A hobbyist who builds in a studded construction-toy system with an 8 mm pitch needs a monster truck chassis with four-wheel drive and four-wheel steering, without a body. He will drive it indoors, over carpet, books and ramps, from a wired hand controller, and set bodies of his own bricks on it. He wants one.

It must go together and come apart by hand, as a build in that system. His own elements are worn and incomplete, so any that breaks must be replaceable from his own files. Motors, tyres and other units still sold singly may be bought. Cost matters moderately: this is a middle-priced hobby build.

The maker is a model-making workshop with a lathe, a small mill, a laser cutter, and filament and resin printers. Its suppliers do powder printing, moulding, resin casting, sheet metal, springs, gears and finishing.

The chassis must fit:

- the system's 9 V geared motors (32 by 32 mm stud footprint) and 2 by 2 contact plates
- four balloon tyres, 106 by 60 mm, for rims of 62 by 46 mm
- bricks on 4.8 mm studs, 8 mm apart
- a controller with two reversing channels

| Target | Limit |
|---|---|
| Quantity | 1 |
| Supply | 9 V DC |
| Mass without payload | 1250 g at most |
| Payload on deck | 0.3 kg |
| Length, width, height at any steering angle, without trailing lead | 420, 320, 170 mm at most |
| Speed on the level, loaded | 0.1 m/s at least |
| Ramp, loaded | 20° |
| Turning circle over the tyres | 1.2 m at most |
| Wheel travel | 18 mm at least |
| Ground clearance, standing loaded | 35 mm at least |
| Driven against a wall, loaded, switch held on | nothing breaks |

# The design

**A narrow window for the gearing**

The tyre is given, so the wheel radius is 53 mm. At the limits, truck and payload weigh 1.55 kg, or 15.2 N. The ramp asks 15.2 × sin 20° × 0.053 = 0.28 N m at the wheels in all. The system's small 9 V motor gives 0.0225 N m at 250 rpm, and 0.06 N m stalled. I assume that 55 % of the torque survives the gears.

One motor would need a ratio of 0.276 / (0.0225 × 0.55) = 22, and would then crawl at 0.06 m/s. Two motors need at least 11, and the speed target allows at most 14. I take 12 to 1: 250 / 12 = 21 rpm, or 0.116 m/s.

A motor at each axle would be simpler, but an axle that loses its grip would waste half the torque. So both motors stand just ahead of the rear axle and drive one shaft that feeds both ends. Their 8-tooth pinions share a 40-tooth gear. A 20-tooth gear then drives a 16-tooth one on a layshaft, and two chains run from 16 to 24 teeth down to the main shaft. Swapping the 20 and 16 would make the whole ratio 18.75, which is too slow.

The last 2 to 1 sits at the differentials. With all the reduction ahead of them, each propshaft would carry 0.72 N m with the motors stalled. Now it carries 2 × 0.06 × 6 / 2 = 0.36. That matters, because I estimate that a printed universal joint of the system's size gives way at 0.38.

**Making the elements once**

Some seventy shapes are needed, most of them a few times. No mould pays for that, and milling hollow bricks and barbed pins takes too many set-ups. Nylon powder printing (PA12) makes them without tools or supports. Pins and axles lie down, so that the layers run along them. Gears stand with their axis upright, so that they come out round.

The drive shafts and the input bevel gears are the exceptions. The 4.8 mm cross section has a torsion modulus of about 5.6 mm³, so the stalled top shaft sees 600 / 5.6 = 107 MPa. PA12 yields in shear near 29 MPa, and aluminium 6061-T6 near 139. The seventeen axles between motors and wheels are therefore fluted from aluminium bar and anodised. Pegs, pivots and steering shafts are still nylon.

The two bevel gears at each axle's input are aluminium too. Against a wall they carry up to 0.37 N m, and nylon teeth would give way at about 0.38. Aluminium bears 139 / 29 = 4.8 times the stress. A gear maker cuts the four from bar, so the gaps between their teeth run out at the back. Metal doesn't give way to a tight axle as nylon does, so these gears slide on with 0.02 mm of play, and the half bushes behind them take their thrust. In front, each is stopped by the other's teeth. They are hard-anodised, and greased against wear. The coating narrows their bores, so the 0.02 mm is what must be left after it.

Prints also disagree about pitch, by an estimated 0.33 mm over 56 mm, while studs and pins grip by only 0.05 mm. So where two elements share several pins, one round pin locates and the others are relieved along the row. Plates one stud wide have slotted seats beside their round ones for the same reason. Studs under the motors grip on two narrow lands. Pin holes are 5.1 mm, because a printed axle needs 0.3 mm of play. The cost is that the system's own pins, made for 4.9 mm, sit loosely in them.

**Frame and modules**

The frame is a ladder of holed bricks, 16 studs long at its lower rails and 24 at its upper ones. One brick and two courses of plates make 16 mm, so the upper and lower rails' holes fall on the 8 mm grid, and smooth beams can be pinned across both levels. The wheelbase is 240 mm.

The two axle modules are largely alike, and the rear one is turned about, so both axles roll the same way. The drive then enters the rear module 8 mm to the other side. A short propshaft with two joints, bent 19°, makes that step. The front propshaft is straight.

**Wheels that swing and steer**

A live axle would carry differential and rack up and down with it, and every shaft entering it would have to bend and slide. Double wishbones keep all that still. Each arm is 40 mm from pivot to ball and swings 15° each side of level: 2 × 40 × sin 15° = 20.7 mm at the wheel. Two struts per corner stand on the upper arm. Their springs, of 0.5 mm wire with seven working coils, come to about 0.38 N/mm. On the front deck, the payload sinks the front axle's end by about 7 mm.

The turning circle needs about 15° of lock at both ends. The rack moves 5.7 mm each way on a 16 mm arm, which gives 21°. The turning radius is then 120 / tan 21° = 313 mm to the truck's middle, and about 0.93 m over the tyres. Steering the front wheels alone would need about 1.6 m.

One motor on the front deck turns both racks, so one controller channel steers and the other drives. The racks lie behind the front axle and ahead of the rear one, so the axles steer in opposite senses. Turning all four wheels at a standstill takes 3.8 N × 0.9 × 20 mm / 16 mm × 4 = 17 N on the racks. Two bought clutch gears slip at 0.05 N m each, which limits the racks to 0.1 / 0.004 = 25 N when they reach their stops.

**Leads, assembly and repair**

Both leads are lashed to the rear bumper's axle, which takes their pull. The drive supply and both motor leads stack stud on stud between the motors. The top plug is turned half round, so that both motors turn the same way. There are no sensors or brakes: letting go of the switches cuts the motors, and only their drag then holds the truck on a ramp.

The frame and its shafts come first. Each module is built aside from the floor up, pushed onto its two shafts and pinned to the rails. Then follow the corners, the motor platform, the steering motor, the leads and the wheels. Everything snaps, presses or slides, so a broken element comes out the same way. Each element that isn't bought has its own file, from which he can have it made again. Each fit is tried by hand. The tyre's bead must be measured before the rims are printed for a 57 mm seat.

**Against the brief**

- Quantity and supply: met. One set without tooling, and all motors run on 9 V.
- Mass: to be weighed. The pieces add up to an estimated 1.1 kg, and the tyres alone to 380 g.
- Payload: the front deck's studs take it; to be tested.
- Size: met. At full lock it is 367 mm long and 286 mm wide, and about 150 mm high over the leads.
- Speed: 0.116 m/s at the motors' rated load; to be tested.
- Ramp: 0.045 × 12 × 0.55 = 0.30 N m against 0.28. This is narrow, leaves out the tyres' rolling drag, and is to be tested. Above their rated load the motors slow, but pull up to 0.06 N m each.
- Turning circle: met by calculation, at 0.93 m.
- Wheel travel: met, 20.7 mm.
- Clearance: met, 41 mm under the lower arms. At full compression the middle comes down to 30 mm.
- Wall: missed, and the weakest point. Pushing with a bumper 93 mm up shifts weight to the far axle. At the estimated mass the rear propshaft's joints see up to 0.37 N m against 0.38. At the full 1250 g they would be slightly over. The input bevels, being aluminium, have room to spare. The nylon 12-tooth pinions after them take 0.37 / 0.006 = 62 N at the teeth, and their root stress must still be worked out. The motors come close to a stall, and only their own thermistors guard them from heat. The differentials' own bevels are nylon with the same teeth, and each half shaft takes half of the doubled torque: 0.37 × 2 / 2 = 0.37 N m, less the losses on the way. So these bevels and the half shafts' joints come near their limit too, and are to be tested. Before release, the rear propshaft's joints must change from nylon to metal, at some cost. They must still go together and come apart by hand, though metal ears won't spring over a cross. It has to be worked out how the cross then gets between the ears and stays there, within the joint's 7.8 mm, and how metal yokes keep their place on the axles. The model doesn't have this change yet: it still has the nylon joints.
- Cost: not costed. Prints, axles, gears and bought units must be priced before release.

Three more weak spots stay open. Holding one axle's wheels with the truck lifted puts up to 0.72 N m into its propshaft and as much into each of its half shafts, which breaks universal joints. Either a slip clutch must limit the drive, or the half shafts' joints, the 12-tooth pinions and the differentials' gears must become metal too. One jammed wheel, or a rack that meets its stop before the other, can put all 25 N on one rack pinion, and 25 × 8 = 200 N mm into a nylon peg that first yields near 160, so these pegs must become aluminium. And the lower arms' ball sockets rely on a small lip, whose hold has yet to be calculated. All of these are small prints, and quick to replace.

design.py (build123d, millimetres) builds the pieces and their assembly, and ends with product, the parts list, where each made piece names the folder of its shop programs. Its other words: bodies: what moves as one, the first standing still; joins: how the copies of a body hold; joints: a tree, each at 0 in the pose drawn; stops: copies that meet at the end of a range; loops: pins that close a linkage; couples: gears, screws, belts and cables; rolls: how it runs on the floor; springs: their two ends; cables: drawn only; order: each copy with the way it comes from, and how far; show: about six seconds of the product at work; along: threaded on before the wire is fixed; limbs: a latch, tab or flap that bends as part of its piece; yearly: how many are made in a year; spec: the ratings, loads, sizes and flows of such a product; drives: what moves each axis; tools: tool points with their payload. Part 1 of 3:

FILE: design.py
"""Four-wheel-drive, four-wheel-steer monster truck chassis of Technic elements, a one-off in sintered nylon.

x runs rearward, y to the truck's right, z up.
"""

import collections
import contextlib
import functools
import itertools
import math
import re

from build123d import *



# Technic system faces
P = 8  # stud and hole pitch
GAP = 0.1  # every element stays this far inside its grid cell
BRICK, PLATE, ROOF = 9.6, 3.2, 1.4
STUD_D, STUD_H, STUD_BORE = 4.8, 1.7, 2.8
SEAT_FLOAT = 0.35  # a stud may lie this far off its place, each way, along a slotted seat
DIAMOND_LAND = 1.2  # a diamond stud or pin grips on two lands this wide
DIAMOND_W, PIN_FLOAT = 4, 0.25  # a diamond stud's width between its lands, and a diamond pin's room in its hole each way
PIN_BORE, PIN_SLIT, PIN_GAP = 2.9, 6.4, 1.2
HOLE_D = 5.1  # the system's pin hole is 4.9, but a sintered axle needs 0.3 of play in it
HOLE_Z, SINK_D, SINK = 5.8, 6.2, 0.8
BEAM_W, BEAM_T, THIN_T = 7.4, 7.8, 3.8
AXLE_D, RIB, RIB_ROOT = 4.8, 1.8, 0.45
BALL_D, NECK_D = 5.9, 3.2
GRIP = 0.05  # interference of studs, axles and friction pins: 1 % of strain
SLIDE = 0.02  # play of a metal gear on a metal axle, which can't be pressed together by hand
PLAY = 0.3  # running clearance, on the diameter
LEAD = 0.3  # lead-in chamfers
SLIT = 1
BARB = 0.3
END_R = BEAM_W / 2

# Gears: stub teeth of module 1
MODULE, PRESSURE, ADDENDUM, DEDENDUM, BACKLASH = 1, 20, 0.85, 1, 0.24
ROOT_ROOM = 0.15  # further depth between the teeth, on all gears whose hub leaves room for it
FACE, HUB_D = 3.8, 6.8
BEVEL_TEETH, BEVEL_TOE, BEVEL_WEB, BEVEL_BACK, BEVEL_R = 12, 4, 6.3, 7.9, 6  # toe, web and back are measured from the apex
BEVEL_ROOT, BEVEL_TIP = 2.1, 0.4  # a tooth's thickness at the heel, for a pressure angle of 28 degrees
BEVEL_CROWN, BEVEL_TAPER = 5.2, 0.6  # behind its crown a keyed bevel tapers, so that the input bevel passes the cage
BIG_RING, SMALL_RING, RING_W, CAGE_R, CAGE_BACK = 24, 16, 4.8, 9.8, 8
RELIEF_W, RELIEF_L = 3.6, 5.8  # the slot of the bush beside the large ring
POST_D = 4.2  # the planet's post
FINAL_TEETH, FINAL_SHIFT = 12, 1  # the final pinion's teeth stand aside on its hub, to pass the input bevel
FINAL_FACE, FINAL_ROOT_R = 4.8, 0.4  # their width, and the radius at their roots
TOP_TEETH, LAY_TEETH = 20, 16  # the larger gear is the upper one, which leaves the reduction to the final drives
UPPER_WHEEL, LOWER_WHEEL = 16, 24  # chain wheels
ROLLER_D, CHAIN_LINKS, CHAIN_W, LINK_H, LINK_T = 1, 41, 7, 2.4, 0.7
PINION, STEER_GEAR = 8, 24  # teeth of the motor pinions and rack pinions, and of the clutch gears on the steering shaft
RACK_TEETH = 14
SLIP_TORQUE = 0.05  # N m, at which each clutch gear gives way

# Universal joints
YOKE_D, YOKE_L, YOKE_THROAT, OUTER_L = 7.8, 11.5, 4.2, 24
EAR_W, EAR_ROOT, EAR_FLARE, EAR_GAP = 4, 6, 1.5, 5  # an ear widens to its root from EAR_FLARE on; the joint bends 46 degrees
DRIVE_EAR_W = 4.6  # the rear propshaft and the half shafts carry more than the steering and bend less, so their ears are wider
TRUNNION_D, TRUNNION_L = 2.2, 1.1
EAR_SNAP = 0.4  # a groove leads the trunnion in, so that the ear springs only this far
AXLE_STOP = 4.5  # from the cross's centre to the end of an axle that is pushed home

# Wheels and suspension
TYRE_R, TYRE_W, TYRE_WALL, LUGS = 53, 60, 2.4, 20
GROOVE_W, GROOVE_DRAFT, TREAD_RIB = 9, 10, 3.2  # the grooves and the rib between their ends are measured 1 above the crown
CROWN, SHOULDER, TREAD_EDGE = 8, 18, 26.5  # from the tyre's middle to the ends of its three rows of blocks
SIDEWALL_RINGS = (TYRE_R - 13, TYRE_R - 9.8)
BEAD_W, BEAD_STRETCH = 5, 0.6  # the tyre's beads are this much smaller in radius than their seat
LUG_TOP = [(TYRE_R - drop, z) for drop, z in ((0, 0), (0, CROWN), (0.5, CROWN + 0.6), (1.1, SHOULDER - 0.5), (2.4, SHOULDER + 0.5), (3, TREAD_EDGE), (7.2, TYRE_W / 2))]  # (radius, z)
GROOVE_FLOOR = [(TYRE_R - drop, z) for drop, z in ((2, 0), (2, CROWN), (2.7, CROWN + 0.6), (3.7, SHOULDER - 0.5), (4.5, SHOULDER + 0.2), (7.1, TYRE_W / 2 + 1))]
RIM_R, RIM_W, RIM_WALL, RIM_LIP, BEAD_R, SPOKES = 31, 46, 2.4, 0.5, 28.5, 6  # the Technic 62 x 46 wheel, which takes the Power Puller tyre
DISC_Z, DISC_T = 3, 2.5  # from the rim's middle
WHEEL_OFFSET = 20  # kingpin to the tyre's middle
JOURNAL_D, JOURNAL_FROM, JOURNAL_TO, FLANGE_T, STUD_CIRCLE = 9, 8, 17, 2.4, 8  # hub
HUB_FACE, TAB_W, TAB_L = WHEEL_OFFSET + DISC_Z - 3, 2, 8
ARM_L, ARM_W, LEG_W, STRUT_AT = 40, 16, 4, 24
ARM_WEB, ARM_SHOULDER, NOSE_W, NOSE_L = (10.5, 13.3), 34.5, 8.4, 3  # the nose reaches NOSE_L past the ball
SOCKET_D, SOCKET_LIP, ROD_LIP = 6, 1.15, 1.05  # a ball's socket reaches this far past its centre
DROOP, SWING = 12, 15  # the arms stand this far below level, and swing that far each side of level
PIVOT_V, PIVOT_W = 5 * P, P
STEER_ARM, ROD_V, ROD_W = 2 * P, 5.5 * P, -2  # the track rods' balls
HORN_D, KNUCKLE_D, ELBOW_H = 4.4, 5, 4.5  # the carrier's steering arms; their elbows stand ELBOW_H above the wheel's axis
TOWER_W, STRUT_PAIR = 5 * P, 12
STRUT_BODY, STRUT_SEAT, STRUT_ROD_D, STRUT_CATCH, STRUT_SLOT = 22, 6, 4, 17, 1.8
PRONG_L, PRONG_GAP = 12, 1.4  # inside the strut body
SPRING_D, SPRING_WIRE, SPRING_COILS, SPRING_FREE = 6.4, 0.5, 7, 20

# Chassis. Each axle module has its own measures: u toward the truck's middle, v across, w up from the differential
WHEELBASE = 30 * P
REACH, DROP = ARM_L * math.cos(math.radians(DROOP)), ARM_L * math.sin(math.radians(DROOP))
DIFF_Z = TYRE_R + DROP
SHAFT_W, RAIL_W = 2 * P, 4 * P  # the shafts enter a module level with the lower rail's holes; its bumper rails lie level with the upper rail's
MAIN_Z, UPPER_Z = DIFF_Z + SHAFT_W, DIFF_Z + RAIL_W
LAY_Z, TOP_Z = UPPER_Z + 2 * P, UPPER_Z + 4 * P
BASE_Z = MAIN_Z - HOLE_Z
DECK_Z = UPPER_Z - HOLE_Z + BRICK
RAIL_Y, CROSS_X = 36, 12
WALL_V, BRACE_V, BRACE_U, BUMPER_U = 2.5 * P, 3.5 * P, 8 * P, -6 * P
FLOOR_U, BRACKET_U, INNER_U, CROSS_SHAFT_U = 3 * P, 10, 4 * P, -P  # the floor's two cross beams, the pivot brackets, the inner cross member and the final drive
MAIN_X, MAIN_Y, LAY_Y, STEER_MOTOR_Y, STEER_Y, PINION_Y, MOTOR_Y = 3.3, -P / 2, -P, P, 3 * P, 1.5 * P, 3 * P
DRIVE_V = MAIN_Y  # the drive enters both modules on the side of the large ring
MOTOR_X, STEER_MOTOR_X, MOTOR_L = 72, -64, 4 * P  # the faces that the shafts leave
MOTOR_Z = DECK_Z + PLATE + BRICK
MOTOR_STEP, MOTOR_H, STEER_MOTOR_H, PLUG_H = 8 * PLATE, 10 * PLATE, 3 * BRICK, 2 * PLATE
CASE_SCREWS = 25.6  # between the screws of the steering motor's case
RACK_TRAVEL = ROD_V - AXLE_D / 2 - (4.5 * P - GAP)  # each way, until a stub on the rack meets the end of the braces' axle: 21 degrees of lock
STEER_TURN = round(math.degrees(RACK_TRAVEL / (MODULE * PINION / 2)), 1)  # of the steering shaft, from straight ahead to full lock
CORE_D = 1.5  # each core of a flat twin lead
ROD_L = math.hypot(PIVOT_V + REACH - ROD_V, DROP)

UP = (Align.CENTER, Align.CENTER, Align.MIN)


def polar(r, degrees):
    return r * math.cos(math.radians(degrees)), r * math.sin(math.radians(degrees))


def axle_l(length):
    return length * P - 2 * GAP


def strut_length(droop):
    run, drop = polar(STRUT_AT, droop)
    return math.hypot(run, TOWER_W - PIVOT_W + drop)


def meshing(turn, teeth, mate, toward):
    """The turn at which a gear of mate teeth meshes with one at turn; it lies in the direction toward from it."""
    return (toward + 180 + 180 / mate + (toward - turn) * teeth / mate) % (360 / mate)


PEGS = [polar(STUD_CIRCLE, 90 + 120 * k) for k in range(3)]
OUTER_STOP = ARM_L - AXLE_STOP - axle_l(3)
STRUT_L = strut_length(DROOP)
BUMP, REBOUND = STRUT_L - strut_length(-SWING), strut_length(SWING) - STRUT_L
ROD_TIP = STRUT_L + REBOUND - STRUT_CATCH + 2
STRUT_FLOOR = STRUT_CATCH - 2 - REBOUND - BUMP
SPRING_L = STRUT_L - STRUT_BODY - STRUT_SEAT
CROSS_SHAFT_TURN = 180 / BEVEL_TEETH
RING_TURN = meshing(CROSS_SHAFT_TURN, FINAL_TEETH, BIG_RING, math.degrees(math.atan2(-CROSS_SHAFT_U, -SHAFT_W)))
CHAIN_LEAN = math.degrees(math.atan2(LAY_Z - MAIN_Z, LAY_Y - MAIN_Y))
LAY_TURN = CHAIN_LEAN % (360 / UPPER_WHEEL)
TOP_TURN = meshing(LAY_TURN, LAY_TEETH, TOP_TEETH, math.degrees(math.atan2(TOP_Z - LAY_Z, -LAY_Y)))


# Shared sections and cutters

@functools.cache
def cross(less=0.0):
    """Section of a Technic cross axle; less is the grip of a hole for it."""
    with BuildSketch() as section:
        Rectangle(2 * AXLE_D, RIB - less)
        Rectangle(RIB - less, 2 * AXLE_D)
        fillet([corner for corner in section.vertices() if Vector(corner).length < RIB], RIB_ROOT)
        Circle((AXLE_D - less) / 2, mode=Mode.INTERSECT)
    return section.sketch


def turned(*points):
    """The solid that a profile of (radius, z) sweeps about Z."""
    with BuildPart() as part:
        with BuildSketch(Plane.XZ):
            with BuildLine():
                Polyline(*points, close=True)
            make_face()
        revolve(axis=Axis.Z)
    return part.part


@functools.cache
def pin_hole(length=BEAM_T, d=HOLE_D):
    """Technic pin hole along Z, counterbored at both ends."""
    half = [(0, length / 2 + GAP), (SINK_D / 2, length / 2 + GAP), (SINK_D / 2, length / 2 - SINK), (d / 2, length / 2 - SINK)]
    return turned(*half, *[(r, -z) for r, z in reversed(half)])


@functools.cache
def axle_socket(depth, less=GRIP):
    """Technic axle hole from z = 0 up to its mouth, which has a lead-in all round."""
    mouth = Pos(0, 0, depth) * cross(less - 2 * LEAD)
    with BuildPart() as part:
        extrude(cross(less), amount=depth - LEAD)
        loft([Pos(0, 0, depth - LEAD) * cross(less), mouth], ruled=True)
        extrude(mouth, amount=GAP)
    return part.part


@functools.cache
def axle_hole(length=BEAM_T, less=GRIP):
    """Technic axle hole along Z, with a lead-in at both ends."""
    with BuildPart() as part:
        with Locations(Rot(0, 0, 0), Rot(180, 0, 0)):
            add(axle_socket(length / 2, less))
    return part.part


@functools.cache
def seated_socket(stop, mouth):
    """An axle hole from the yoke's throat to its mouth. It narrows to a cone that takes the axle's end at z = stop."""
    r, seat = AXLE_D / 2, stop - GAP
    with BuildPart() as part:
        with Locations((0, 0, YOKE_THROAT)):
            add(axle_socket(mouth - YOKE_THROAT))
        add(turned((0, YOKE_THROAT), (r - 2 * LEAD, YOKE_THROAT), (r - 2 * LEAD, seat), (r + 2 * LEAD, seat + 4 * LEAD), (r + 2 * LEAD, mouth + 1), (0, mouth + 1)), mode=Mode.INTERSECT)
    return part.part


@functools.cache
def stud(bore=0.0):
    top = [(STUD_D / 2, STUD_H - LEAD), (STUD_D / 2 - LEAD, STUD_H)]
    if bore:
        return turned((bore / 2, 0), (STUD_D / 2, 0), *top, (bore / 2, STUD_H))
    return turned((0, 0), (STUD_D / 2, 0), *top, (0, STUD_H))


@functools.cache
def diamond_stud():
    """A stud that grips on two lands at +Y and -Y, and has room along X."""
    land = math.sqrt(STUD_D**2 - DIAMOND_LAND**2) / 2
    side = [(DIAMOND_LAND / 2, -STUD_D), (DIAMOND_LAND / 2, -land), (DIAMOND_W / 2, 0), (DIAMOND_LAND / 2, land), (DIAMOND_LAND / 2, STUD_D)]
    with BuildPart() as part:
        with BuildSketch():
            Polygon(*side, *[(-x, -y) for x, y in side], align=None)
        extrude(amount=STUD_H)
        add(stud(), mode=Mode.INTERSECT)
    return part.part


@functools.cache
def teeth(count, turn=0.0, root_r=0.0):
    """Outline of a spur gear with a tooth at turn; each flank is an arc through its involute."""
    pitch = MODULE * count / 2
    base, tip, root = pitch * math.cos(math.radians(PRESSURE)), pitch + ADDENDUM, pitch - DEDENDUM - ROOT_ROOM * (count > PINION)
    involute = lambda r: math.degrees(math.tan(math.acos(base / r)) - math.acos(base / r))
    half = lambda r: 90 / count - math.degrees(BACKLASH / 4 / pitch) + involute(pitch) - involute(r)
    low = max(base, root)
    flank = [(r, half(r)) for r in (low, (low + tip) / 2, tip)]
    foot = half(low) * (0.8 if count < 12 else 1)
    with BuildSketch() as outline:
        with BuildLine():
            for k in range(count):
                at = turn + 360 * k / count
                for side in (-1, 1):
                    ThreePointArc(*[polar(r, at + side * a) for r, a in flank])
                    if low > root:
                        Line(polar(root, at + side * foot), polar(low, at + side * half(low)))
                Line(polar(tip, at - half(tip)), polar(tip, at + half(tip)))
                Line(polar(root, at + foot), polar(root, at + 360 / count - foot))
        make_face()
        if root_r:
            fillet([corner for corner in outline.vertices() if Vector(corner).length < root + GAP], root_r)
    return outline.sketch


# Studded elements: underside on z = 0, length along X

def sockets(nx, ny):
    """Round stud seats in a solid underside."""
    with BuildPart() as part:
        with GridLocations(P, P, nx, ny):
            Cylinder((STUD_D - GRIP) / 2, STUD_H + GAP, align=UP)
    return part.part


def stud_row(count):
    return [(k - (count - 1) / 2) * P for k in range(count)]


def under_motor(middle, rows):
    """Diamond studs under a motor at that X. Each has its room toward the middle, so that all grip although a print's pitch differs from the motor's."""
    return {(middle + x, y): math.degrees(math.atan2(y, x)) for x in stud_row(MOTOR_L // P) for y in stud_row(rows)}


def studded(nx, ny, height, holes=0, diamonds=()):
    """A hollow brick or plate, with posts or tubes between its stud seats, and a row of that many pin holes. diamonds: place and turn of each diamond stud."""
    inner, deep = STUD_D - P - GRIP, height - ROOF
    with BuildPart() as part:
        Box(nx * P - 2 * GAP, ny * P - 2 * GAP, height, align=UP)
        with BuildSketch():
            Rectangle(nx * P + inner, ny * P + inner)
            with GridLocations(P, P, nx - 1, max(ny - 1, 1)):
                r = (P * math.sqrt(min(ny, 2)) - STUD_D + GRIP) / 2
                Circle(r, mode=Mode.SUBTRACT)
                if ny > 1:
                    Circle(r - 1)
        extrude(amount=deep, mode=Mode.SUBTRACT)
        if holes:
            with BuildSketch(Plane.XZ):
                with Locations((0, HOLE_Z)), GridLocations(P, P, holes, 1):
                    Circle(HUB_D / 2)
                    Rectangle(HUB_D, height - ROOF / 2 - HOLE_Z, align=(Align.CENTER, Align.MIN))
            extrude(amount=STUD_D / 2 + GAP, both=True)
            with Locations(*[Location(((k - (holes - 1) / 2) * P, 0, HOLE_Z), (90, 0, 0)) for k in range(holes)]):
                add(pin_hole(), mode=Mode.SUBTRACT)
        with Locations(*[(x, y, height) for x in stud_row(nx) for y in stud_row(ny) if (x, y) not in diamonds]):
            add(stud(STUD_BORE if holes else 0))
        if diamonds:
            with Locations(*[Location((x, y, height), turn) for (x, y), turn in diamonds.items()]):
                add(diamond_stud())
    return part.part


def strip(nx, locating=(-P / 2,)):  # a plate one stud wide is solid between its stud seats, since a hollow one would snap in sintered nylon
    """The seats at locating are round, one for each element under the plate. The others are slots, which grip across the row and leave room along it."""
    seat_d = STUD_D - GRIP
    with BuildPart() as part:
        Box(nx * P - 2 * GAP, P - 2 * GAP, PLATE, align=UP)
        with BuildSketch():
            with Locations(*[(x, 0) for x in locating]):
                Circle(seat_d / 2)
            with Locations(*[(x, 0) for x in stud_row(nx) if x not in locating]):
                SlotCenterToCenter(2 * SEAT_FLOAT, seat_d)
        extrude(amount=STUD_H + GAP, mode=Mode.SUBTRACT)
        with Locations((0, 0, PLATE)), GridLocations(P, P, nx, 1):
            add(stud())
    return part.part


def make_holed_brick_2():
    return studded(2, 1, BRICK, holes=1)


def make_twin_holed_brick_2():
    return studded(2, 1, BRICK, holes=2)


def make_holed_brick_8():
    return studded(8, 1, BRICK, holes=7)


def make_holed_brick_16():
    return studded(16, 1, BRICK, holes=15)


def make_brick_2x2():
    return studded(2, 2, BRICK)


def make_brick_2x10():
    """A drive motor stands on each end. Between them each row has a round stud and a diamond, so the supply's plug goes on either."""
    between = {(side * P / 2, -side * P / 2): 0 for side in (-1, 1)}
    return studded(10, 2, BRICK, diamonds={**under_motor(-MOTOR_Y, 2), **between, **under_motor(MOTOR_Y, 2)})


def make_plate_1x4():
    return strip(4)


def make_plate_1x8():
    return strip(8)


def make_plate_1x12():
    """It lies across four short bricks, both rails and both doublers."""
    return strip(12, locating=[side * y for side in (-1, 1) for y in (P / 2, 2.5 * P, RAIL_Y, RAIL_Y + P)])


def make_plate_2x2():
    return studded(2, 2, PLATE)


def make_plate_2x8():
    return studded(8, 2, PLATE)


def make_plate_4x10():
    return studded(10, 4, PLATE)


def make_plate_4x12():
    return studded(12, 4, PLATE, diamonds=under_motor(STEER_MOTOR_Y, 4))


# Smooth beams: holes along Z, corners and holes in pitches

def liftarm(corners, keyed=(), thick=BEAM_T):
    """A beam through corners, with axle holes at keyed; a slanted leg has a slot in place of holes."""
    holes, webs, slots = set(corners), [], []
    with BuildPart() as part:
        for a, b in zip(corners, corners[1:]):
            run = Vector(b) - Vector(a)
            leg = Location((Vector(a) + run / 2) * P, math.degrees(math.atan2(run.Y, run.X)))
            with BuildSketch():
                with Locations(leg):
                    SlotCenterToCenter(run.length * P, BEAM_W)
            extrude(amount=thick / 2, both=True)
            if run.X and run.Y:
                slots.append((leg, run.length * P - 2 * P))
                continue
            steps = round(run.length)
            holes |= {(a[0] + k * round(run.X) // steps, a[1] + k * round(run.Y) // steps) for k in range(steps)}
            webs += [leg * Pos((k + 0.5 - steps / 2) * P, 0) for k in range(steps)]
        for leg, length in slots:
            with BuildSketch():
                with Locations(leg):
                    SlotCenterToCenter(length, HOLE_D)
            extrude(amount=thick, both=True, mode=Mode.SUBTRACT)
        if thick == BEAM_T:
            with Locations(*[web * Rot(flip, 0, 0) for web in webs for flip in (0, 180)]):
                add(waist_pocket(), mode=Mode.SUBTRACT)
        if plain := sorted(holes - set(keyed)):
            with Locations(*[(x * P, y * P) for x, y in plain]):
                add(pin_hole(thick), mode=Mode.SUBTRACT)
        if keyed:
            with Locations(*[(x * P, y * P) for x, y in keyed]):
                add(axle_hole(thick), mode=Mode.SUBTRACT)
    return part.part


@functools.cache
def waist_pocket():
    """The two small recesses that a beam has between one hole and the next."""
    with BuildPart() as part:
        with BuildSketch(Plane.XY.offset(BEAM_T / 2 + GAP)):
            for side in (-1, 1):
                Polygon(*[(-0.5, 1.3 * side), (0.5, 1.3 * side), (1.3, 2.7 * side), (-1.3, 2.7 * side)][::side], align=None)
        extrude(amount=-SINK - GAP, taper=3)
    return part.part


def straight(holes, keyed=(), thick=BEAM_T):
    end = (holes - 1) / 2
    return liftarm([(-end, 0), (end, 0)], [(k, 0) for k in keyed], thick)


def make_beam_2():
    return straight(2)


def make_beam_3():
    return straight(3)


def make_beam_5():
    return straight(5)


def make_beam_9():
    return straight(9)


def make_strut_beam():
    return straight(9, keyed=(-4, -3, 3, 4))


def make_bumper_rail():
    return straight(15, keyed=(-1, 1, 2, 4))


def make_thin_beam_3():
    return straight(3, keyed=(-1, 0, 1), thick=THIN_T)


def make_thin_beam_5():
    return straight(5, keyed=(-2, 2), thick=THIN_T)


def make_thin_beam_6():
    return straight(6, keyed=(-2.5, 2.5), thick=THIN_T)


def make_bent_beam():
    return liftarm([(6, 0), (0, 0), (-2, 2), (-2, 4)], keyed=[(6, 0), (-2, 4)])


def make_l_beam():
    return liftarm([(1, 0), (0, 0), (0, 3)], keyed=[(0, 3)])


def make_tie_beam():
    return liftarm([(4, 0), (0, 0), (0, 2)])


def make_pivot_bracket():
    return liftarm([(-2, 0), (0, 0), (0, 2)], keyed=[(-2, 0), (0, 0), (0, 2)], thick=THIN_T)


# Axles, pins, bushes and couplers: along Z, about their middles

def axle(length):
    half, r = axle_l(length) / 2, AXLE_D / 2
    with BuildPart() as part:
        extrude(cross(), amount=half, both=True)
        add(turned((0, -half), (r - 2 * LEAD, -half), (r + LEAD, 3 * LEAD - half), (r + LEAD, half - 3 * LEAD), (r - 2 * LEAD, half), (0, half)), mode=Mode.INTERSECT)
    return part.part


def make_axle_2():
    return axle(2)


def make_axle_3():
    return axle(3)


def make_axle_5():
    return axle(5)


def make_axle_6():
    return axle(6)


def make_axle_7():
    return axle(7)


def make_axle_8():
    return axle(8)


def make_axle_9():
    return axle(9)


# The shafts between the motors and the wheels are aluminium, since their torque twists a sintered axle off

def make_drive_axle_2():
    return axle(2)


def make_drive_axle_3():
    return axle(3)


def make_axle_4():
    return axle(4)


def make_drive_axle_5():
    return axle(5)


def make_drive_axle_6():
    return axle(6)


def make_drive_axle_7():
    return axle(7)


def make_drive_axle_8():
    return axle(8)


def make_axle_11():
    return axle(11)


def make_stud_axle():
    """An axle three long, with a flange and a hollow stud at its -Z end."""
    end = axle_l(3) / 2
    with BuildPart() as part:
        add(axle(3))
        with Locations(Location((0, 0, SINK - end), (180, 0, 0))):
            Cylinder(SINK_D / 2 - GAP, SINK, align=UP)
            with Locations((0, 0, SINK)):
                add(stud(STUD_BORE))
    return part.part


def lip(start, end, nose=GAP):
    """The barb of a prong on +X: the pin's own circle set off by BARB, so that it fades out toward the slit and sinks wholly into a hole.

    It rises from z = start on a ramp that lets the pin be pulled out again, and leads in from z = end, where it lies nose inside the pin's radius.
    """
    r = (HOLE_D + GRIP) / 2
    return turned((0, start), (r - BARB, start), (r, start + 0.2), (r, start + 0.25), (r - BARB - nose, end), (0, end)).moved(Pos(BARB, 0, 0))


def relieved(shape, x=0):
    """A pin's shank, or its barb about x, with its sides set back by PIN_FLOAT; a land stays at +X and at -X."""
    land, edge = math.sqrt((HOLE_D + GRIP) ** 2 - DIAMOND_LAND**2) / 2, DIAMOND_LAND / 2
    with BuildPart() as part:
        add(shape)
        with BuildSketch(Plane.XY.shift_origin((x, 0, 0))):
            with BuildLine():
                for side in (-1, 1):
                    ThreePointArc((-land, side * edge), (0, side * (HOLE_D / 2 - PIN_FLOAT)), (land, side * edge))
                    Polyline((side * land, edge), (side * HOLE_D, edge), (side * HOLE_D, -edge), (side * land, -edge))
            make_face()
        extrude(amount=2 * P, both=True, mode=Mode.INTERSECT)
    return part.part


def pin(length, diamond=False):
    """Friction pin with a slit, barbed end each side; its collar lies one pitch from the +Z end.

    A long pin's middle beam is gripped between the collar and the far beam, and has no barb of its own.
    A diamond pin grips along X only, and has room along its slit, which is set in line with the row of holes.
    """
    half, r, collar = axle_l(length) / 2, (HOLE_D + GRIP) / 2, (length / 2 - 1) * P
    nose = PIN_FLOAT if diamond else GAP  # a diamond pin must find a hole that lies off its place
    tip = [(r, half - 2 * LEAD), (r - BARB - nose, half), (0, half)]
    shank, barb = turned(*[(x, -z) for x, z in reversed(tip)], *tip), lip(half - SINK, half, nose)
    if diamond:
        shank, barb = relieved(shank), relieved(barb, BARB)
    with BuildPart() as part:
        add(shank)
        with Locations((0, 0, collar)):
            Cylinder(SINK_D / 2 - (PIN_FLOAT if diamond else GAP), 2 * SINK)
        with Locations(*[Rot(flip, 0, turn) for flip in (0, 180) for turn in (0, 180)]):
            add(barb)
        Cylinder(PIN_BORE / 2, 2 * half, mode=Mode.SUBTRACT)
        with BuildSketch(Plane.XZ):
            with Locations((0, half), (0, -half)):
                SlotOverall(2 * PIN_SLIT, PIN_GAP, rotation=90)
        extrude(amount=P, both=True, mode=Mode.SUBTRACT)
    return part.part


def make_pin():
    return pin(2)


def make_long_pin():
    return pin(3)


# Where two elements share several pins, one is round and locates them; the others are diamond pins, since the pitches of two prints differ

def make_diamond_pin():
    return pin(2, diamond=True)


def make_long_diamond_pin():
    return pin(3, diamond=True)


def make_strut_pin():
    """A friction pin three long, with a flat head at its -Z end and a slit, barbed tip."""
    half, r, head = axle_l(3) / 2, (HOLE_D + GRIP) / 2, SINK_D / 2 - GAP
    with BuildPart() as part:
        add(turned((0, -half), (head, -half), (head, SINK - half), (r, SINK - half), (r, half - 2 * LEAD), (r - BARB - GAP, half), (0, half)))
        with PolarLocations(0, 2):
            add(lip(half - SINK, half))
        Cylinder(PIN_BORE / 2, 2 * half, mode=Mode.SUBTRACT)
        with BuildSketch(Plane.XZ):
            with Locations((0, half)):
                SlotOverall(2 * PIN_SLIT, PIN_GAP, rotation=90)
        extrude(amount=P, both=True, mode=Mode.SUBTRACT)
    return part.part


def make_ball_pin():
    """Ball at the origin, on a collar and a pitch of cross axle."""
    collar = P - THIN_T / 2
    with BuildPart() as part:
        with Locations((0, 0, collar)):
            add(axle(2))
        Box(P, P, 2 * collar, mode=Mode.SUBTRACT)
        add(turned((0, 0), (NECK_D / 2, 0), (NECK_D / 2, 4.2), (SINK_D / 2 - LEAD, 5), (SINK_D / 2 - LEAD, collar), (0, collar)))
        Sphere(BALL_D / 2)
    return part.part


def keyed_tube(length, *waist):
    """A sleeve on a cross axle; waist is its outline (radius, z) from the middle toward the end."""
    half = [*waist, (END_R, length / 2 - LEAD), (END_R - LEAD, length / 2), (0, length / 2)]
    with BuildPart() as part:
        add(turned(*[(r, -z) for r, z in reversed(half)], *half))
        add(axle_hole(length), mode=Mode.SUBTRACT)
    return part.part


def bush(slot_w, slot_l):
    with BuildPart() as part:
        add(keyed_tube(BEAM_T, (3, 2.5), (END_R, 2.9)))
        Box(slot_w, P, slot_l, mode=Mode.SUBTRACT)
    return part.part


def make_bush():
    return bush(SLIT, 4)


def make_relieved_bush():
    """Its slot is wide, and faces the differential's large ring, whose teeth pass it with all the cage's play."""
    return bush(RELIEF_W, RELIEF_L)


def make_half_bush():
    return keyed_tube(THIN_T, (3.3, 0.3), (END_R, 0.8))


def make_axle_joiner():
    return keyed_tube(2 * P - 2 * GAP, (END_R, 0.8), (3.4, 1.1), (3.4, 2.9), (END_R, 3.2), (END_R, 4.2), (3.4, 4.5), (3.4, 6.2), (END_R, 6.5))


def make_eye_coupler():
    """Two axle sockets in line, and a pin hole along Y between them."""
    length = 3 * P - 2 * GAP
    with BuildPart() as part:
        add(turned((0, -length / 2), (END_R - LEAD, -length / 2), (END_R - GAP, PLAY - length / 2), (END_R - GAP, length / 2 - PLAY), (END_R - LEAD, length / 2), (0, length / 2)))
        with BuildSketch(Plane.XZ):
            Circle(END_R + GAP)
        extrude(amount=BEAM_T / 2, both=True)
        with Locations(Rot(90, 0, 0)):
            add(pin_hole(), mode=Mode.SUBTRACT)
        with Locations(Pos(0, 0, P / 2), Location((0, 0, -P / 2), (180, 0, 0))):
            add(axle_socket(length / 2 - P / 2), mode=Mode.SUBTRACT)
    return part.part


# Cross blocks: an axle hole along Z at the origin, and pin holes along Y from one pitch along X

def make_long_cross_block():
    """Two pin holes in a row."""
    with BuildPart() as part:
        with BuildSketch():
            Circle(END_R)
            Rectangle(P, BEAM_W, align=(Align.MIN, Align.CENTER))
            with Locations((P / 2, 0)):
                Rectangle(2 * P, BEAM_T, align=(Align.MIN, Align.CENTER))
        extrude(amount=BEAM_T / 2, both=True)
        with BuildSketch(Plane.XZ):
            with Locations((2 * P, 0)):
                Circle(END_R)
                Rectangle(3 * P, BEAM_W, align=(Align.MAX, Align.CENTER))
        extrude(amount=P, both=True, mode=Mode.INTERSECT)
        with Locations(*[Location((x, 0, 0), (90, 0, 0)) for x in (P, 2 * P)]):
            add(pin_hole(), mode=Mode.SUBTRACT)
        add(axle_hole(BEAM_W), mode=Mode.SUBTRACT)
    return part.part


def make_double_cross_block():
    """Two round lobes side by side, with a bead between them."""
    lobes = [(P, side * P / 2) for side in (-1, 1)]
    with BuildPart() as part:
        with BuildSketch():
            Circle(END_R)
            Rectangle(P, BEAM_W, align=(Align.MIN, Align.CENTER))
        extrude(amount=BEAM_T / 2, both=True)
        with BuildSketch(Plane.XZ):
            with Locations(*lobes):
                Circle(END_R)
            with Locations((P, 0)):
                SlotOverall(BEAM_W - 1, 2.4)
        extrude(amount=BEAM_T / 2, both=True)
        with Locations(*[Location((x, 0, z), (90, 0, 0)) for x, z in lobes]):
            add(pin_hole(), mode=Mode.SUBTRACT)
        add(axle_hole(), mode=Mode.SUBTRACT)
    return part.part


# Gears: along Z, a tooth on +X

def spur(count, holes=(), hole_d=HOLE_D, keyed=(), shift=0, face=FACE, root_r=0):
    with BuildPart() as part:
        extrude(Pos(0, 0, shift) * teeth(count, root_r=root_r), amount=face / 2, both=True)
        rim = MODULE * count / 2 - DEDENDUM - 1.4
        if count >= 16:
            with Locations((0, 0, FACE / 2), (0, 0, -FACE / 2)):
                Cylinder(rim, 2.2, mode=Mode.SUBTRACT)
        Cylinder(min(HUB_D, 2 * rim + 2.7) / 2, BEAM_T)
        if keyed:
            with Locations(*keyed):
                Cylinder(HUB_D / 2, FACE)
        if holes:
            with Locations(*holes):
                if hole_d == HOLE_D:
                    Cylinder(HUB_D / 2 + GAP, FACE + 2)
                Cylinder(hole_d / 2, P, mode=Mode.SUBTRACT)
        if keyed:
            with Locations(*keyed):
                add(axle_hole(FACE + 2), mode=Mode.SUBTRACT)
        add(axle_hole(), mode=Mode.SUBTRACT)
    return part.part


def make_gear_8():
    return spur(8)


def make_gear_12():
    return spur(FINAL_TEETH, shift=-FINAL_SHIFT, face=FINAL_FACE, root_r=FINAL_ROOT_R)


def make_gear_16():
    return spur(16, [polar(4.5, 45 + 90 * k) for k in range(4)], 2)


def make_gear_20():
    return spur(20, [polar(5.6, 45 + 90 * k) for k in range(4)], 3.2)


def make_gear_24():
    return spur(24, [polar(6.4, 45 + 90 * k) for k in range(4)])


def make_gear_40():
    outer = [(a * P * m, b * P * n) for a, b in ((0.5, 1.5), (1.5, 0.5)) for m in (-1, 1) for n in (-1, 1)]
    return spur(40, [polar(6.4, 45 + 90 * k) for k in range(4)] + [(x * 1.05, y * 1.05) for x, y in outer], keyed=[polar(P + 1, 90 * k) for k in range(4)])


def bevel(keyed, metal=False):
    """Mitre gear with its apex at the origin; the teeth stand on a web. A metal gear has none, so that the cutter runs out at the back."""
    pitch = MODULE * BEVEL_TEETH / 2

    def tooth(size):
        flank = [(-DEDENDUM, BEVEL_ROOT / 2), (0, (math.pi * MODULE - 1.5 * BACKLASH) / 4), (ADDENDUM, BEVEL_TIP / 2)]
        points = [Vector(pitch + up / math.sqrt(2), side * wide, pitch - up / math.sqrt(2)) * size for side in (-1, 1) for up, wide in [(-2, BEVEL_ROOT / 2), *flank][::-side]]
        return Face(Wire([Line(*points[:2]), ThreePointArc(*points[1:4]), Line(*points[3:5]), ThreePointArc(*points[4:7]), Line(*points[6:]), Line(points[7], points[0])]))

    sections = [tooth(0.5), tooth(1.3)]
    root = (pitch - DEDENDUM / math.sqrt(2)) / (pitch + DEDENDUM / math.sqrt(2))
    heel = [(BEVEL_BACK * root - GAP, BEVEL_BACK)] if metal else [(BEVEL_WEB * root - GAP, BEVEL_WEB), (P, BEVEL_WEB), (P, BEVEL_BACK)]
    with BuildPart() as one:
        loft(sections)
    with BuildPart() as part:
        add(turned((0, 0), (BEVEL_TOE * root - GAP, BEVEL_TOE), *heel, (0, BEVEL_BACK)))
        with PolarLocations(0, BEVEL_TEETH):
            add(one.part)
        add(turned((0, BEVEL_TOE), (BEVEL_R, BEVEL_TOE), (BEVEL_R, BEVEL_BACK - 0.55), (BEVEL_R - 1, BEVEL_BACK), (0, BEVEL_BACK)), mode=Mode.INTERSECT)
        if keyed:
            add(turned((BEVEL_R, BEVEL_CROWN), (P, BEVEL_CROWN), (P, BEVEL_BACK), (BEVEL_R - BEVEL_TAPER, BEVEL_BACK)), mode=Mode.SUBTRACT)
            with Locations((0, 0, (BEVEL_TOE + BEVEL_BACK) / 2)):
                add(axle_hole(BEVEL_BACK - BEVEL_TOE, -SLIDE if metal else GRIP), mode=Mode.SUBTRACT)
        else:
            bore = (POST_D + PLAY) / 2
            add(turned((0, 0), (bore, 0), (bore, BEVEL_BACK - 0.5), (bore + 0.5, BEVEL_BACK), (0, BEVEL_BACK)), mode=Mode.SUBTRACT)
    return part.part


def make_bevel_gear():
    return bevel(keyed=True)


def make_input_bevel_gear():
    """Aluminium, since a nylon one nears its limit when the truck pushes against a wall."""
    return bevel(keyed=True, metal=True)


def make_planet_gear():
    return bevel(keyed=False)


def make_differential_cage():
    """Along Z with the small ring at +Z; the window opens to -X, and the planet's post stands on a bridge opposite."""
    half, room, wide = 2 * P - GAP, BEVEL_BACK + GAP, BEVEL_R + LEAD
    with BuildPart() as part:
        Cylinder(END_R + GAP, 2 * half)
        Cylinder(CAGE_R, 2 * (room + 1.6))
        extrude(Pos(0, 0, room + 1.6) * teeth(SMALL_RING), amount=FACE + 0.5)
        extrude(Pos(0, 0, -room - 1.6) * teeth(BIG_RING, RING_TURN), amount=-RING_W)
        for side, count in ((1, SMALL_RING), (-1, BIG_RING)):
            inside = MODULE * count / 2 - DEDENDUM - 1.6
            add(turned((END_R, side * half), (inside + GAP, side * half), (inside, side * (room + 3)), (END_R + GAP, side * (room + 3))), mode=Mode.SUBTRACT)
        with BuildSketch():
            Rectangle(2 * CAGE_R, 2 * wide)
            with Locations((room, 0)):
                Rectangle(CAGE_R, CAGE_BACK, align=(Align.MIN, Align.CENTER), mode=Mode.SUBTRACT)
        extrude(amount=room, both=True, mode=Mode.SUBTRACT)
        with Locations(Rot(0, 90, 0)):
            r = POST_D / 2
            add(turned((0, BEVEL_TOE), (r - LEAD, BEVEL_TOE), (r, BEVEL_TOE + LEAD), (r, room - 0.5), (r + 0.6, room + GAP), (0, room + GAP)))
        Cylinder((AXLE_D + PLAY) / 2, 4 * P, mode=Mode.SUBTRACT)
    return part.part


def make_rack():
    """Along X, teeth up, with a gap under the pinion; each end is a beam's thickness and has two pin holes."""
    pitch, line = math.pi * MODULE, P / 2
    root, middle = line - DEDENDUM - ROOT_ROOM, PINION_Y - round(PINION_Y / pitch) * pitch
    wide = lambda z: (pitch - BACKLASH) / 4 - (z - line) * math.tan(math.radians(PRESSURE))
    flank = [(wide(z), z) for z in (root - GAP, line + ADDENDUM)]
    with BuildPart() as part:
        with BuildSketch():
            SlotOverall(axle_l(10), BEAM_T)
        extrude(amount=BEAM_T / 2, both=True)
        with Locations((0, 0, root)):
            Box(6 * P, P, P, align=UP, mode=Mode.SUBTRACT)
        with BuildSketch(Plane.XZ):
            with Locations((middle, 0)), GridLocations(pitch, 0, RACK_TEETH, 1):
                Polygon(*flank, *[(-x, z) for x, z in reversed(flank)], align=None)
        extrude(amount=BEAM_T / 2, both=True)
        with Locations((-4 * P, 0), (4 * P, 0)), GridLocations(P, P, 2, 1):
            add(pin_hole(), mode=Mode.SUBTRACT)
    return part.part

# Universal joints: the cross's centre at the origin, the shaft toward +Z, the ears on X

@functools.cache
def ear_grooves():
    """The grooves on the insides of a fork's ears that lead a cross's trunnions in."""
    floor = EAR_GAP / 2 + TRUNNION_L - EAR_SNAP
    ramp = [(floor, 0), (floor, -1.3), (floor + 0.4, -EAR_W / 2 - 0.8), (floor + 0.4, -4 * P)]
    with BuildPart() as part:
        with BuildSketch(Plane.XZ):
            Polygon(*[(-x, z) for x, z in ramp], *reversed(ramp), align=None)
        extrude(amount=(TRUNNION_D + GAP / 2) / 2, both=True)
    return part.part


def fork(*outline, ear=EAR_W, ball=YOKE_THROAT - GAP, across=YOKE_D):
    """Two ears on a body with that outline (radius, z); they spring apart over the cross. Their tips are cut from a ball of that radius."""
    with BuildPart() as part:
        Sphere(ball, rotation=(0, 0, 90))
        Cylinder(YOKE_D / 2, YOKE_THROAT, align=UP)
        Cylinder(across / 2, 2 * P, rotation=(0, 0, 90), mode=Mode.INTERSECT)
        with BuildSketch(Plane.YZ):
            Circle(ear / 2)
            edge = [(ear / 2, 0), (ear / 2, EAR_FLARE), (EAR_ROOT / 2, YOKE_THROAT)]
            Polygon(*edge, *[(-y, z) for y, z in reversed(edge)], align=None)
            Circle(TRUNNION_D / 2 + GAP, mode=Mode.SUBTRACT)
        extrude(amount=P, both=True, mode=Mode.INTERSECT)
        Box(EAR_GAP, P, 2 * YOKE_THROAT, mode=Mode.SUBTRACT)
        add(ear_grooves(), mode=Mode.SUBTRACT)
        add(turned((0, YOKE_THROAT), (YOKE_D / 2, YOKE_THROAT), *outline))
    return part.part


def short_yoke(ear):
    r = YOKE_D / 2
    with BuildPart() as part:
        add(fork((r, 7.6), (r - LEAD, 7.9), (r - LEAD, YOKE_L - 1.7), (r - GAP, YOKE_L - 1.4), (r - GAP, YOKE_L), (0, YOKE_L), ear=ear))
        add(seated_socket(AXLE_STOP, YOKE_L), mode=Mode.SUBTRACT)
        with Locations((0, 0, YOKE_THROAT)):
            Box(SLIT, 2 * P, 5, mode=Mode.SUBTRACT)
    return part.part


def make_yoke():
    return short_yoke(EAR_W)


def make_propshaft_yoke():
    return short_yoke(DRIVE_EAR_W)


def make_outer_joint():
    r = YOKE_D / 2
    with BuildPart() as part:
        add(fork((r, 16), (r - LEAD, 16.3), (r - LEAD, OUTER_L), (0, OUTER_L), ear=DRIVE_EAR_W))
        add(seated_socket(OUTER_STOP, OUTER_L), mode=Mode.SUBTRACT)
        with Locations((0, 0, OUTER_L - 6)):
            Box(SLIT, 2 * P, 6, mode=Mode.SUBTRACT)
    return part.part


def make_cross():
    """The trunnions reach through the ears. Their ends are bevelled above and below to go in, and square at the sides, which drive."""
    reach, shoulder, r = EAR_GAP / 2 + TRUNNION_L, EAR_GAP / 2 - GAP, TRUNNION_D / 2
    with BuildPart() as arm:
        add(turned((0, -reach), (r, -reach), (r, -shoulder), (r + 0.4, -shoulder), (r + 0.4, shoulder), (r, shoulder), (r, reach), (0, reach)))
        with BuildSketch(Plane.YZ):
            end = [(r + 0.9, reach - 1), (r - 0.6, reach)]
            roof = [*end, *[(-y, z) for y, z in reversed(end)]]
            Polygon(*roof, *[(-y, -z) for y, z in roof], align=None)
        extrude(amount=P, both=True, mode=Mode.INTERSECT)
    with BuildPart() as part:
        with Locations(Rot(90, 0, 0), Rot(0, 0, 90) * Rot(90, 0, 0)):
            add(arm.part)
        Sphere(2)
    return part.part


# Wheel corner

def hub_bore():
    """The hub's hollow, with a flat behind each tab."""
    with BuildPart() as part:
        add(turned((0, YOKE_THROAT), (2.4, YOKE_THROAT), (3.2, HUB_FACE), (0, HUB_FACE)))
        with BuildSketch(Plane.XY.offset(YOKE_THROAT)):
            Rectangle(TAB_W + SLIT, 5.4)
        extrude(amount=HUB_FACE - YOKE_THROAT, taper=-2)
    return part.part


def peg():
    """A slit wheel peg, barbed on its +Y half."""
    r, bore = (HOLE_D + GRIP) / 2, 1.2
    with BuildPart() as part:
        add(turned((0, 0), (r, 0), (r, BEAM_T - 2 * LEAD), (r - BARB - GAP, BEAM_T), (0, BEAM_T)))
        with Locations(Rot(0, 0, 90)):
            add(lip(BEAM_T - SINK, BEAM_T))
        add(turned((0, 0.5), (bore, 0.5), (bore + GAP, BEAM_T), (0, BEAM_T)), mode=Mode.SUBTRACT)
        with Locations((0, 0, 1.4)):
            Box(P, SLIT, P, align=UP, mode=Mode.SUBTRACT)
    return part.part


def make_hub():
    """A yoke, a journal with two barbed tabs that keep it in the carrier, and three snap pegs for the rim."""
    r, face, flange = JOURNAL_D / 2, HUB_FACE, STUD_CIRCLE + 3.4
    with BuildPart() as barbs:
        add(turned((r - LEAD, YOKE_THROAT + 0.6), (r, YOKE_THROAT + 0.6), (r + 0.5, JOURNAL_FROM - 0.5), (r + 0.5, JOURNAL_FROM - GAP), (r - LEAD, JOURNAL_FROM - GAP)))
        Box(TAB_W + GAP, 2 * P, 4 * P, mode=Mode.INTERSECT)
    with BuildPart() as part:
        add(fork((r, YOKE_THROAT + 0.6), (r, JOURNAL_TO + GAP), (r + 1, JOURNAL_TO + GAP), (r + 1, face - FLANGE_T), (flange, face - FLANGE_T), (flange, face), (0, face), ear=DRIVE_EAR_W, ball=YOKE_THROAT + GAP, across=YOKE_D + 4 * GAP))
        add(hub_bore(), mode=Mode.SUBTRACT)
        add(barbs.part)
        with Locations((0, 0, YOKE_THROAT)), GridLocations(TAB_W + SLIT, 0, 2, 1):
            Box(SLIT, 2 * P, TAB_L, align=UP, mode=Mode.SUBTRACT)
        with Locations(*[Location((x, y, face), 0 if y > 0 else 180) for x, y in PEGS]):
            add(peg())
    return part.part


def horn(*points):
    """A round arm through points, with a knuckle at each."""
    with BuildPart() as part:
        for a, b in zip(points, points[1:]):
            with BuildSketch(Plane(origin=a, z_dir=Vector(b) - Vector(a))):
                Circle(HORN_D / 2)
            extrude(amount=(Vector(b) - Vector(a)).length)
        with Locations(*points):
            Sphere(KNUCKLE_D / 2)
    return part.part


def make_hub_carrier():
    """One piece: the wheel's axis is Z, and the kingpin Y points up. It has a ball for each wishbone, and a ball under each steering arm."""
    bore, ring = (JOURNAL_D + PLAY) / 2, JOURNAL_D / 2 + 2
    with BuildPart() as part:
        with Locations((0, 0, JOURNAL_FROM)):
            Cylinder(ring, JOURNAL_TO - JOURNAL_FROM, align=UP)
            Box(3, 2 * PIVOT_W, JOURNAL_TO - JOURNAL_FROM - 3, align=UP)
        with Locations((0, PIVOT_W, 0), (0, -PIVOT_W, 0)):
            Sphere(BALL_D / 2)
            add(turned((0, 0), (NECK_D / 2, 0), (NECK_D / 2, JOURNAL_FROM - 1), (2.1, JOURNAL_FROM), (2.1, JOURNAL_TO - 3), (0, JOURNAL_TO - 1.5)))
        for side in (-1, 1):
            add(horn((side * (ring - LEAD), 0, 11), (side * 9, 1, 5.5), (side * STEER_ARM, ELBOW_H, 0)))
            with Locations(Location((side * STEER_ARM, ROD_W, 0), (-90, 0, 0))):
                Cylinder(NECK_D / 2, ELBOW_H - ROD_W, align=UP)
                Sphere(BALL_D / 2)
        Cylinder(bore, 2 * JOURNAL_TO, mode=Mode.SUBTRACT)
    return part.part


def make_wishbone():
    """Pivot along Y at the origin; two parallel legs run to a round nose. The socket in it is a cup open toward -Z and the nose's tip, with a lip that the ball snaps past."""
    wide, inner, nose, tip = ARM_W / 2 - GAP, ARM_W / 2 - LEG_W + GAP, NOSE_W / 2, ARM_L + NOSE_L
    mouth = math.sqrt((SOCKET_D / 2) ** 2 - SOCKET_LIP**2)
    throat = [(0, mouth), (SOCKET_LIP, mouth), (SOCKET_LIP + LEAD, mouth + LEAD), (NOSE_L + GAP, mouth + 2 * LEAD)]
    window = [(ARM_WEB[1], inner), (ARM_SHOULDER - 1, inner), (ARM_SHOULDER + 1, inner - 2)]
    with BuildPart() as part:
        with BuildSketch():
            with BuildLine():
                Polyline((-P, 0), (-P, wide), (ARM_SHOULDER, wide))
                TangentArc((ARM_SHOULDER, wide), (ARM_L, nose), tangent=(1, 0))
                Polyline((ARM_L, nose), (tip, nose), (tip, 0))
                mirror(about=Plane.XZ)
            make_face()
            Polygon(*[(x, -y) for x, y in window], *reversed(window), align=None, mode=Mode.SUBTRACT)
            Rectangle(2 * ARM_WEB[0], 2 * inner, mode=Mode.SUBTRACT)
        extrude(amount=END_R + GAP, both=True)
        with BuildSketch(Plane.XZ):
            Circle(END_R)
            Rectangle(2 * ARM_L, BEAM_W, align=(Align.MIN, Align.CENTER))
            Polygon((ARM_L - P, -END_R), (2 * ARM_L, -END_R), (2 * ARM_L, 0.5 - END_R), (ARM_L - 5, 0.5 - END_R), align=None, mode=Mode.SUBTRACT)  # room for the outer joint
        extrude(amount=P, both=True, mode=Mode.INTERSECT)
        with Locations(Rot(90, 0, 0)):
            Cylinder(HOLE_D / 2, ARM_W, mode=Mode.SUBTRACT)
        with Locations(*[Location((STRUT_AT + k * P, 0, 0), (90, 0, 0)) for k in (-1, 0, 1)]):
            add(pin_hole(2 * wide), mode=Mode.SUBTRACT)
        with BuildSketch(Plane.XZ.offset(wide - SINK), Plane.XZ.offset(-wide)):
            with Locations((P, 0)):
                RectangleRounded(P - 1, HOLE_D, 1)
        extrude(amount=SINK, mode=Mode.SUBTRACT)
        with Locations((ARM_L, 0, 0)):
            Sphere(SOCKET_D / 2, mode=Mode.SUBTRACT)
            with Locations(Rot(0, 90, 0)):
                add(turned((0, 0), *[(r, z) for z, r in throat], (0, NOSE_L + GAP)), mode=Mode.SUBTRACT)
        with BuildSketch(Plane.XY.shift_origin((ARM_L, 0, 0))):
            Circle(mouth)
            Polygon(*[(x, -y) for x, y in throat], *reversed(throat), align=None)
        extrude(amount=-P, mode=Mode.SUBTRACT)
    return part.part


def lip_quarters(side, high):
    """Where a track rod's eye has lips on one side of its middle plane: in two opposite quarters, and on the other side in the other two."""
    with BuildPart() as part:
        with BuildSketch():
            with PolarLocations(0, 2, 45 - 45 * side), Locations((2 * GAP, 2 * GAP)):
                Rectangle(END_R, END_R, align=(Align.MIN, Align.MIN))
        extrude(amount=side * high)
    return part.part


def make_track_rod():
    """Each eye has two lips above and two below, a quarter turn apart, so that it bends oval as the ball snaps in."""
    seat = SOCKET_D / 2
    mouth = math.sqrt(seat**2 - ROD_LIP**2)
    with BuildPart() as reliefs:
        Cylinder(seat + GAP, 2 * THIN_T)
        for side in (-1, 1):
            add(lip_quarters(side, THIN_T), mode=Mode.SUBTRACT)
    with BuildPart() as part:
        with Locations((ROD_L / 2, 0, 0)):
            Box(ROD_L - P + 1, 4.4, 1.6)
            Box(ROD_L - P + 1, 1.8, THIN_T)
        with Locations((0, 0, 0), (ROD_L, 0, 0)):
            Cylinder(seat + 1, THIN_T)
            Sphere(seat, mode=Mode.SUBTRACT)
            for side in (-1, 1):
                add(turned((0, side * ROD_LIP), (mouth, side * ROD_LIP), (seat + GAP, side * (THIN_T / 2 + GAP)), (0, side * (THIN_T / 2 + GAP))), mode=Mode.SUBTRACT)
            add(reliefs.part, mode=Mode.SUBTRACT)
    return part.part


def make_strut_body():
    """Eye along X at the origin; the rod's barbs run in its two slots."""
    with BuildPart() as part:
        add(turned((0, 0), (2.6, 0), (2.6, 3), (END_R - GAP, 5), (END_R - GAP, STRUT_BODY), (0, STRUT_BODY)))
        with BuildSketch(Plane.YZ):
            Circle(END_R)
        extrude(amount=BEAM_T / 2, both=True)
        with Locations(Rot(0, 90, 0)):
            add(pin_hole(d=HOLE_D + PLAY), mode=Mode.SUBTRACT)
        with Locations((0, 0, STRUT_FLOOR)):
            Cylinder((STRUT_ROD_D + PLAY) / 2, STRUT_BODY, align=UP, mode=Mode.SUBTRACT)
            Box(P, STRUT_SLOT, STRUT_CATCH - STRUT_FLOOR, align=UP, mode=Mode.SUBTRACT)
    return part.part


def make_strut_rod():
    """Eye along X at the origin, the rod toward +Z."""
    r, catch = STRUT_ROD_D / 2, ROD_TIP - 2
    with BuildPart() as part:
        add(turned((0, 0), (1.8, 0), (1.8, 3.9), (END_R - GAP, STRUT_SEAT - 1.2), (END_R - GAP, STRUT_SEAT), (r, STRUT_SEAT), (r, catch + 2 - LEAD), (r - LEAD, catch + 2), (0, catch + 2)))
        Cylinder(END_R, BEAM_T, rotation=(0, 90, 0))
        with BuildSketch(Plane.XZ):
            Polygon((-r - 0.6, catch), (r + 0.6, catch), (r + 0.6, catch + 0.5), (r - LEAD, catch + 2), (LEAD - r, catch + 2), (-r - 0.6, catch + 0.5), align=None)
        extrude(amount=(STRUT_SLOT - PLAY - GAP) / 2, both=True)
        with Locations((0, 0, ROD_TIP)):
            Box(PRONG_GAP, P, 2 * PRONG_L, mode=Mode.SUBTRACT)
        with Locations(Rot(0, 90, 0)):
            add(pin_hole(), mode=Mode.SUBTRACT)
    return part.part


def make_spring():
    with BuildPart() as part:
        Cylinder(SPRING_D / 2, SPRING_L, align=UP)
        Cylinder(SPRING_D / 2 - SPRING_WIRE, SPRING_L, align=UP, mode=Mode.SUBTRACT)
    return part.part


def make_rim():
    """Along Z, its show side at +Z."""
    half, inside = RIM_W / 2, BEAD_R - RIM_WALL
    with BuildPart() as part:
        flange = [(inside, half - 1.5), (inside + 1, half - RIM_LIP), (RIM_R - 1.7, half - RIM_LIP), (RIM_R - 1.3, half), (RIM_R, half), (RIM_R, half - RIM_WALL), (BEAD_R, half - RIM_WALL - 0.2)]
        add(turned((inside - 0.4, DISC_Z), *flange, *[(r, -z) for r, z in reversed(flange)]))
        with BuildSketch(Plane.XY.offset(DISC_Z)):
            Circle(inside + 0.5)
            with PolarLocations(0, SPOKES):
                Polygon((13.5, 0), (23.5, -6), (23.5, 6), align=None, mode=Mode.SUBTRACT)
        extrude(amount=DISC_T)
        with BuildSketch(Plane.XY.offset(DISC_Z + DISC_T)):
            with PolarLocations(0, SPOKES, 180 / SPOKES):
                Polygon((STUD_CIRCLE, -2.2), (inside + 0.5, -1.6), (inside + 0.5, 1.6), (STUD_CIRCLE, 2.2), align=None)
        extrude(amount=1.6, taper=20)
        with Locations((0, 0, DISC_Z - 3)):
            with Locations(*PEGS):
                Cylinder(END_R + LEAD, BEAM_T, align=UP)
            with Locations((0, 0, BEAM_T / 2)):
                with Locations(*PEGS):
                    add(pin_hole(), mode=Mode.SUBTRACT)
            with Locations((0, 0, 3 + DISC_T / 2)):
                add(axle_hole(DISC_T), mode=Mode.SUBTRACT)
    return part.part


def barrel(half):
    """The solid inside a tread profile, which is given from the middle toward one side."""
    side = [*half[1:], (0, half[-1][1])]
    return turned(*[(r, -z) for r, z in reversed(side)], half[0], *side)


def make_tyre():
    """Hollow balloon tyre; its grooves run out from a centre rib, to the left and right in turn, between three stepped rows of blocks."""
    half, bead, bore, dish = TYRE_W / 2, RIM_W / 2 - RIM_WALL - 0.2, BEAD_R - BEAD_STRETCH, TYRE_R - 14
    with BuildPart() as grooves:
        for side in (-1, 1):
            with BuildSketch(Plane.YZ.offset(TYRE_R + 1)):
                with Locations((0, side * (TYRE_W + TREAD_RIB) / 2)):
                    RectangleRounded(GROOVE_W, TYRE_W, 2)
            groove = extrude(amount=-9, taper=GROOVE_DRAFT, mode=Mode.PRIVATE)
            with PolarLocations(0, LUGS, 90 / LUGS * side + 90 / LUGS):
                add(groove)
        add(barrel(GROOVE_FLOOR), mode=Mode.SUBTRACT)
    with BuildPart() as part:
        add(barrel(LUG_TOP))
        add(grooves.part, mode=Mode.SUBTRACT)
        crown, inner = GROOVE_FLOOR[0][0] - TYRE_WALL - LEAD, half - TYRE_WALL
        side = [(dish + 0.8, inner), (RIM_R + 2.4, bead - 1.6), (RIM_R + 1, bead - BEAD_W), (bore, bead - BEAD_W), (bore, bead), (RIM_R + LEAD, bead + 0.2), (dish - 0.4, half), (0, half)]
        with BuildSketch(Plane.XZ):
            with BuildLine():
                ThreePointArc((crown - 4, -inner), (crown, 0), (crown - 4, inner))
                Polyline((crown - 4, inner), *side, *[(r, -z) for r, z in reversed(side)], (crown - 4, -inner))
            make_face()
            with Locations(*[(r, z) for r in SIDEWALL_RINGS for z in (-half, half)]):
                Rectangle(0.8, 0.8, rotation=45)
        revolve(axis=Axis.Z, mode=Mode.SUBTRACT)
    return part.part


# Bought units

def make_drive_motor():
    """9 V geared motor: underside on z = 0, the shaft leaves the -X face."""
    side = MOTOR_L - 2 * GAP
    with BuildPart() as part:
        Box(side, side, MOTOR_H, align=UP)
        with Locations((-MOTOR_L / 4, 0, MOTOR_STEP)):
            Box(MOTOR_L / 2, MOTOR_L, P, align=UP, mode=Mode.SUBTRACT)
        with Locations(*[(-4, y * side / 2, z) for y in (-1, 1) for z in (6.4, 19.2)]):
            Box(26, 3, PLATE, align=UP, mode=Mode.SUBTRACT)
        with Locations((-P, 0, MOTOR_STEP), (P, 0, MOTOR_H)), GridLocations(P, P, 2, 4):
            add(stud(STUD_BORE))
        add(sockets(4, 4), mode=Mode.SUBTRACT)
        with Locations(Location((-side / 2, 0, TOP_Z - MOTOR_Z), (0, 90, 0))):
            Cylinder(3.1, 10, align=UP, mode=Mode.SUBTRACT)
    return part.part


def make_drive_motor_shaft():
    with BuildPart() as part:
        extrude(cross(), amount=P)
        Cylinder(3, 10, align=(Align.CENTER, Align.CENTER, Align.MAX))
    return part.part


def motor_bore():
    """The seat of the steering motor's output in its +X end."""
    with BuildPart() as part:
        with Locations(Location((MOTOR_L / 2, 0, LAY_Z - DECK_Z - PLATE), (0, -90, 0))):
            Cylinder(4.1, 9.5, align=UP)
    return part.part


def make_steering_motor_base():
    side = MOTOR_L - 2 * GAP
    with BuildPart() as part:
        Box(side, side, 2 * PLATE, align=UP)
        with Locations(Location((side / 2, 0, LAY_Z - DECK_Z - PLATE), (0, -90, 0))):
            Cylinder(6, 9.6, align=UP)
        add(sockets(4, 4), mode=Mode.SUBTRACT)
        add(motor_bore(), mode=Mode.SUBTRACT)
    return part.part


def make_steering_motor_cover():
    side = MOTOR_L - 2 * GAP
    with BuildPart() as part:
        with Locations((0, 0, 2 * PLATE)):
            Box(side, side, STEER_MOTOR_H - 2 * PLATE, align=UP)
            Box(side - 3, side - 3, STEER_MOTOR_H - 2 * PLATE - 1.5, align=UP, mode=Mode.SUBTRACT)
        with Locations((0, 0, STEER_MOTOR_H - P)), GridLocations(CASE_SCREWS, CASE_SCREWS, 2, 2):
            Cylinder(1.8, P - 1, align=UP)
            Cylinder(0.9, P - 2, align=UP, mode=Mode.SUBTRACT)
        with Locations(Location((side / 2, 0, LAY_Z - DECK_Z - PLATE), (0, -90, 0))):
            Cylinder(6, 4, align=UP, mode=Mode.SUBTRACT)
        with Locations((0, 0, STEER_MOTOR_H)), GridLocations(P, P, 4, 4):
            add(stud(STUD_BORE))
    return part.part
